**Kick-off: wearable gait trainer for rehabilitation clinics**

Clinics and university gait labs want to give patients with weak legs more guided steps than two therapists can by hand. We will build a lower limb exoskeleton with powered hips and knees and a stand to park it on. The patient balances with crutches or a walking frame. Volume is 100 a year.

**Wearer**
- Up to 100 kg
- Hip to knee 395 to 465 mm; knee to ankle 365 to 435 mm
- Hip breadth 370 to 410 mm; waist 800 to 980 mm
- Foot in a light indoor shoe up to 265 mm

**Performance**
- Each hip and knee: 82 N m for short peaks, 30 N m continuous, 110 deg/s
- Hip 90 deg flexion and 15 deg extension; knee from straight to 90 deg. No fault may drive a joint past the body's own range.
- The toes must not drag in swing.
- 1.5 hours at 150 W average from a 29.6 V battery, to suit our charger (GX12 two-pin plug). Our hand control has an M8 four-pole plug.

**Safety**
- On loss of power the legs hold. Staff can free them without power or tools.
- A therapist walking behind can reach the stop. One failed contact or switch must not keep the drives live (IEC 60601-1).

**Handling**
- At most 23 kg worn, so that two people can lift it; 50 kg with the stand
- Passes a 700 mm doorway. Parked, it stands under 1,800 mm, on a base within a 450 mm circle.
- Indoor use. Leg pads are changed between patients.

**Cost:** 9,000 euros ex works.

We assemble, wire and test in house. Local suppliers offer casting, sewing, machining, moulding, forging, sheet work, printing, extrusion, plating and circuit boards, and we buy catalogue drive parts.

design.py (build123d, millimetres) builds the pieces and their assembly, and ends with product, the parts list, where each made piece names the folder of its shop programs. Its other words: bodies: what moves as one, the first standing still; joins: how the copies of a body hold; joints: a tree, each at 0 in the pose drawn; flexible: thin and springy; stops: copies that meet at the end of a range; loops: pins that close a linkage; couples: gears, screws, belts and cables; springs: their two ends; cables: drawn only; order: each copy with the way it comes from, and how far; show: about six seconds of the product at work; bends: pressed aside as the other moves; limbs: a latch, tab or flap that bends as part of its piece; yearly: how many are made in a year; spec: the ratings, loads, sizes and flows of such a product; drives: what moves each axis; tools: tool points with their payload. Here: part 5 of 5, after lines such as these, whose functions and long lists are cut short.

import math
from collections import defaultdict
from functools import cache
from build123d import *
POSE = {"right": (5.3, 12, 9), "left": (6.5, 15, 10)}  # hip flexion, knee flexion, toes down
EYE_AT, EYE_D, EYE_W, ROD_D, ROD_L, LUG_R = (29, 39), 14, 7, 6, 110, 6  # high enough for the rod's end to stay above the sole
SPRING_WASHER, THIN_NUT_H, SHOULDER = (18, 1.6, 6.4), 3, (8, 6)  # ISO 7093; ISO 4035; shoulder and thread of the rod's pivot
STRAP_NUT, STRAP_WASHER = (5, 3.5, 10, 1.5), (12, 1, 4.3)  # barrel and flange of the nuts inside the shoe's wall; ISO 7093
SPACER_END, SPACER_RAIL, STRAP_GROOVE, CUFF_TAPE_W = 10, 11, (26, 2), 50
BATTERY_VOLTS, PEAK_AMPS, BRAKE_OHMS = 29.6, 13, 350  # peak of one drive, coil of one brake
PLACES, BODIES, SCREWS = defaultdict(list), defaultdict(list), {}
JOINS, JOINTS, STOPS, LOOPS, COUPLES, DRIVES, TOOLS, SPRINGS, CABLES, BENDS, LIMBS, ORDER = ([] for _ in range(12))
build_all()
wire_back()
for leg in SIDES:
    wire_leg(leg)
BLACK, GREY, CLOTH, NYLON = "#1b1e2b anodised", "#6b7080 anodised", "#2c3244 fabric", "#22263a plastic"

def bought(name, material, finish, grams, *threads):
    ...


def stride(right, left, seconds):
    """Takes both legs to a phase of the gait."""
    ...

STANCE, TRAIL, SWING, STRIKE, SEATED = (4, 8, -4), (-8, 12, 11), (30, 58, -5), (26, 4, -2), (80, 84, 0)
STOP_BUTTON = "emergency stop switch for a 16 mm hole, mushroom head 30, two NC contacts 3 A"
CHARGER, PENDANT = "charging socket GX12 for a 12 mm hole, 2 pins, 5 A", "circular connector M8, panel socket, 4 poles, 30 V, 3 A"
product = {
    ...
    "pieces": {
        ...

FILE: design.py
        "Ankle bush": bought("flanged composite bush 12 x 14 x 9, flange 20", "mild steel strip with sintered bronze and PTFE lining", "tin-plated steel", 3.96),
        "Eye bolt": bought("eye bolt DIN 444 LB M6 x 110, A2", "stainless steel", "stainless steel", 26, (True, ROD_D, 1, [EYE_D / 2, 0, 0], [ROD_L, 0, 0])),
        "Spring nut": {"bought": "ISO4035 M6"},
        "Spring lock nut": {"bought": "ISO7040 M6"},
        "Spring washer": bought("large or penny washer ISO7093 M6, 18 x 1.6, zinc steel", "mild steel", "zinc steel", 2.79),
        "Shoulder screw": bought("shoulder screw 6 x 8, short thread M5 x 6, 12.9, hardened and ground", "hardened steel", "ground steel", 5, (True, 5, 0.8, [0, 0, 0], [0, 0, -SHOULDER[1]])),
        "Strap nut": bought("flanged barrel nut M4, barrel 5 x 3.5 knurled, flange 10", "stainless steel", "stainless steel", 1, (False, 4, 0.7, [0, 0, 0], [0, 0, -STRAP_NUT[1] - STRAP_NUT[3]])),
        "Strap washer": bought("large or penny washer ISO7093 M4, 12 x 1, blackened steel", "mild steel", "blackened steel", 0.8),
        "Ratchet buckle": bought("ratchet buckle for a 22 mm ladder strap, aluminium lever", "aluminium", "aluminium", 18),
        "Instep buckle": bought("ratchet buckle for a 22 mm ladder strap, nylon lever", "pa6", "black plastic", 10),
        "Instep strap": bought("ladder strap 22 x 235, 4 mm teeth, for ratchet buckles", "TPU", "black plastic", 13),
        "Forefoot strap": bought("ladder strap 22 x 230, 4 mm teeth, for ratchet buckles", "TPU", "black plastic", 14),
        **{f"{place} {kind} tape": bought(f"{kind} tape {width} mm, cut to length", "fabric", CLOTH, grams)
           for place, width in (("Thigh", CUFF_TAPE_W), ("Shank", CUFF_TAPE_W), ("Belt", 38)) for kind, grams in (("hook", 5), ("loop", 2.5))},
        "Sole sensor": bought("force-sensing resistor film, 25 mm round", "polyester film", "black plastic", 0.5),
        "Cuff buckle socket": bought("quick-release buckle for 25 mm webbing, POM", "pom", "black plastic", 3.2),
        "Cuff buckle plug": bought("quick-release buckle for 25 mm webbing, POM", "pom", "black plastic", 2.8),
        "Belt buckle socket": bought("quick-release buckle for 38 mm webbing, POM", "pom", "black plastic", 6.5),
        "Belt buckle plug": bought("quick-release buckle for 38 mm webbing, POM", "pom", "black plastic", 5.5),
        "Strap slider": bought("webbing keeper 38 mm, acetal, black", "pom", "black plastic", 4),
        "Battery": bought("lithium-ion battery pack 8S2P 21700, 29.6 V 10 Ah, 50 A, with protection board and thermistor", "lithium-ion cells in shrink sleeve", "blue plastic", 1250),
        "Braking resistor": bought("wirewound resistor in an aluminium housing, 6.8 ohm 50 W", "aluminium", "gold anodised", 30),
        "Thermostat": bought("bimetal thermostat, normally closed, opens at 70 C, 10 A at 48 V DC, screws 24 apart", "aluminium cap on a ceramic body", "white plastic", 6),
        "Steatite spacer": bought("ceramic insulating spacer 8 x 3.2 x 8", "steatite", "white plastic", 0.9),
        "Status lamp": {"bought": "LED 5", "finish": "green plastic"},
        "Board standoff": {"bought": "STANDOFF M3x8"},
        "Stop button body": bought(STOP_BUTTON, "pa6", "black plastic", 10, (True, 16, 1, [0, 0, -9.5], [0, 0, -0.5])),
        "Stop button head": bought(STOP_BUTTON, "pa6", "red plastic", 6),
        "Stop button nut": bought(STOP_BUTTON, "pa6", "grey plastic", 1.5, (False, 16, 1, [0, 0, 0], [0, 0, 4])),
        "Power switch": {"bought": "SWITCH rocker"},
        "Charge socket": bought(CHARGER, "zinc alloy, nickel plated", "nickel", 6, (True, 12, 1, [0, 0, 0], [0, 0, 9.5])),
        "Charge socket nut": bought(CHARGER, "brass, nickel plated", "nickel", 1, (False, 12, 1, [0, 0, 0], [0, 0, 2])),
        "Pendant socket": bought(PENDANT, "brass, nickel plated", "nickel", 3, (True, 8, 0.5, [0, 0, 0], [0, 0, 8])),
        "Pendant socket nut": bought(PENDANT, "brass, nickel plated", "nickel", 0.6, (False, 8, 0.5, [0, 0, 0], [0, 0, 2])),
        "Hand screw": bought("star knob screw 32, M8 x 20", "pa6 on a steel stud", "black plastic", 22, (True, 8, 1.25, [0, 0, 0], [0, 0, -20])),
        "Grommet": {**bought("rubber grommet for a 20 mm hole, 20 x 15, 3 mm panel", "rubber", "black rubber", 2.17), "flexible": True},
        "Rubber foot": {"bought": "FOOT 20x2"},
    },
    "bodies": {"pelvis": BODIES["pelvis"], **BODIES},
    "joins": JOINS,
    "joints": JOINTS,
    "stops": STOPS,
    "loops": LOOPS,
    "couples": COUPLES,
    "springs": SPRINGS,
    "bends": BENDS,
    "limbs": LIMBS,
    "drives": DRIVES,
    "tools": TOOLS,
    "cables": CABLES,
    "order": ORDER,
    "show": [stride(SWING, STANCE, 0.8), stride(STRIKE, TRAIL, 0.7), stride(STANCE, SWING, 0.8), stride(TRAIL, STRIKE, 0.7), stride(SEATED, SEATED, 1.6), stride(POSE["right"], POSE["left"], 1.4)],
    "spec": {"grams": 42300, "volts": BATTERY_VOLTS, "watts": 150, "run_hours": 1.5,
             "loads": [{"joint": drive["joint"], "newton_metres": drive["peak"]} for drive in DRIVES]},
}
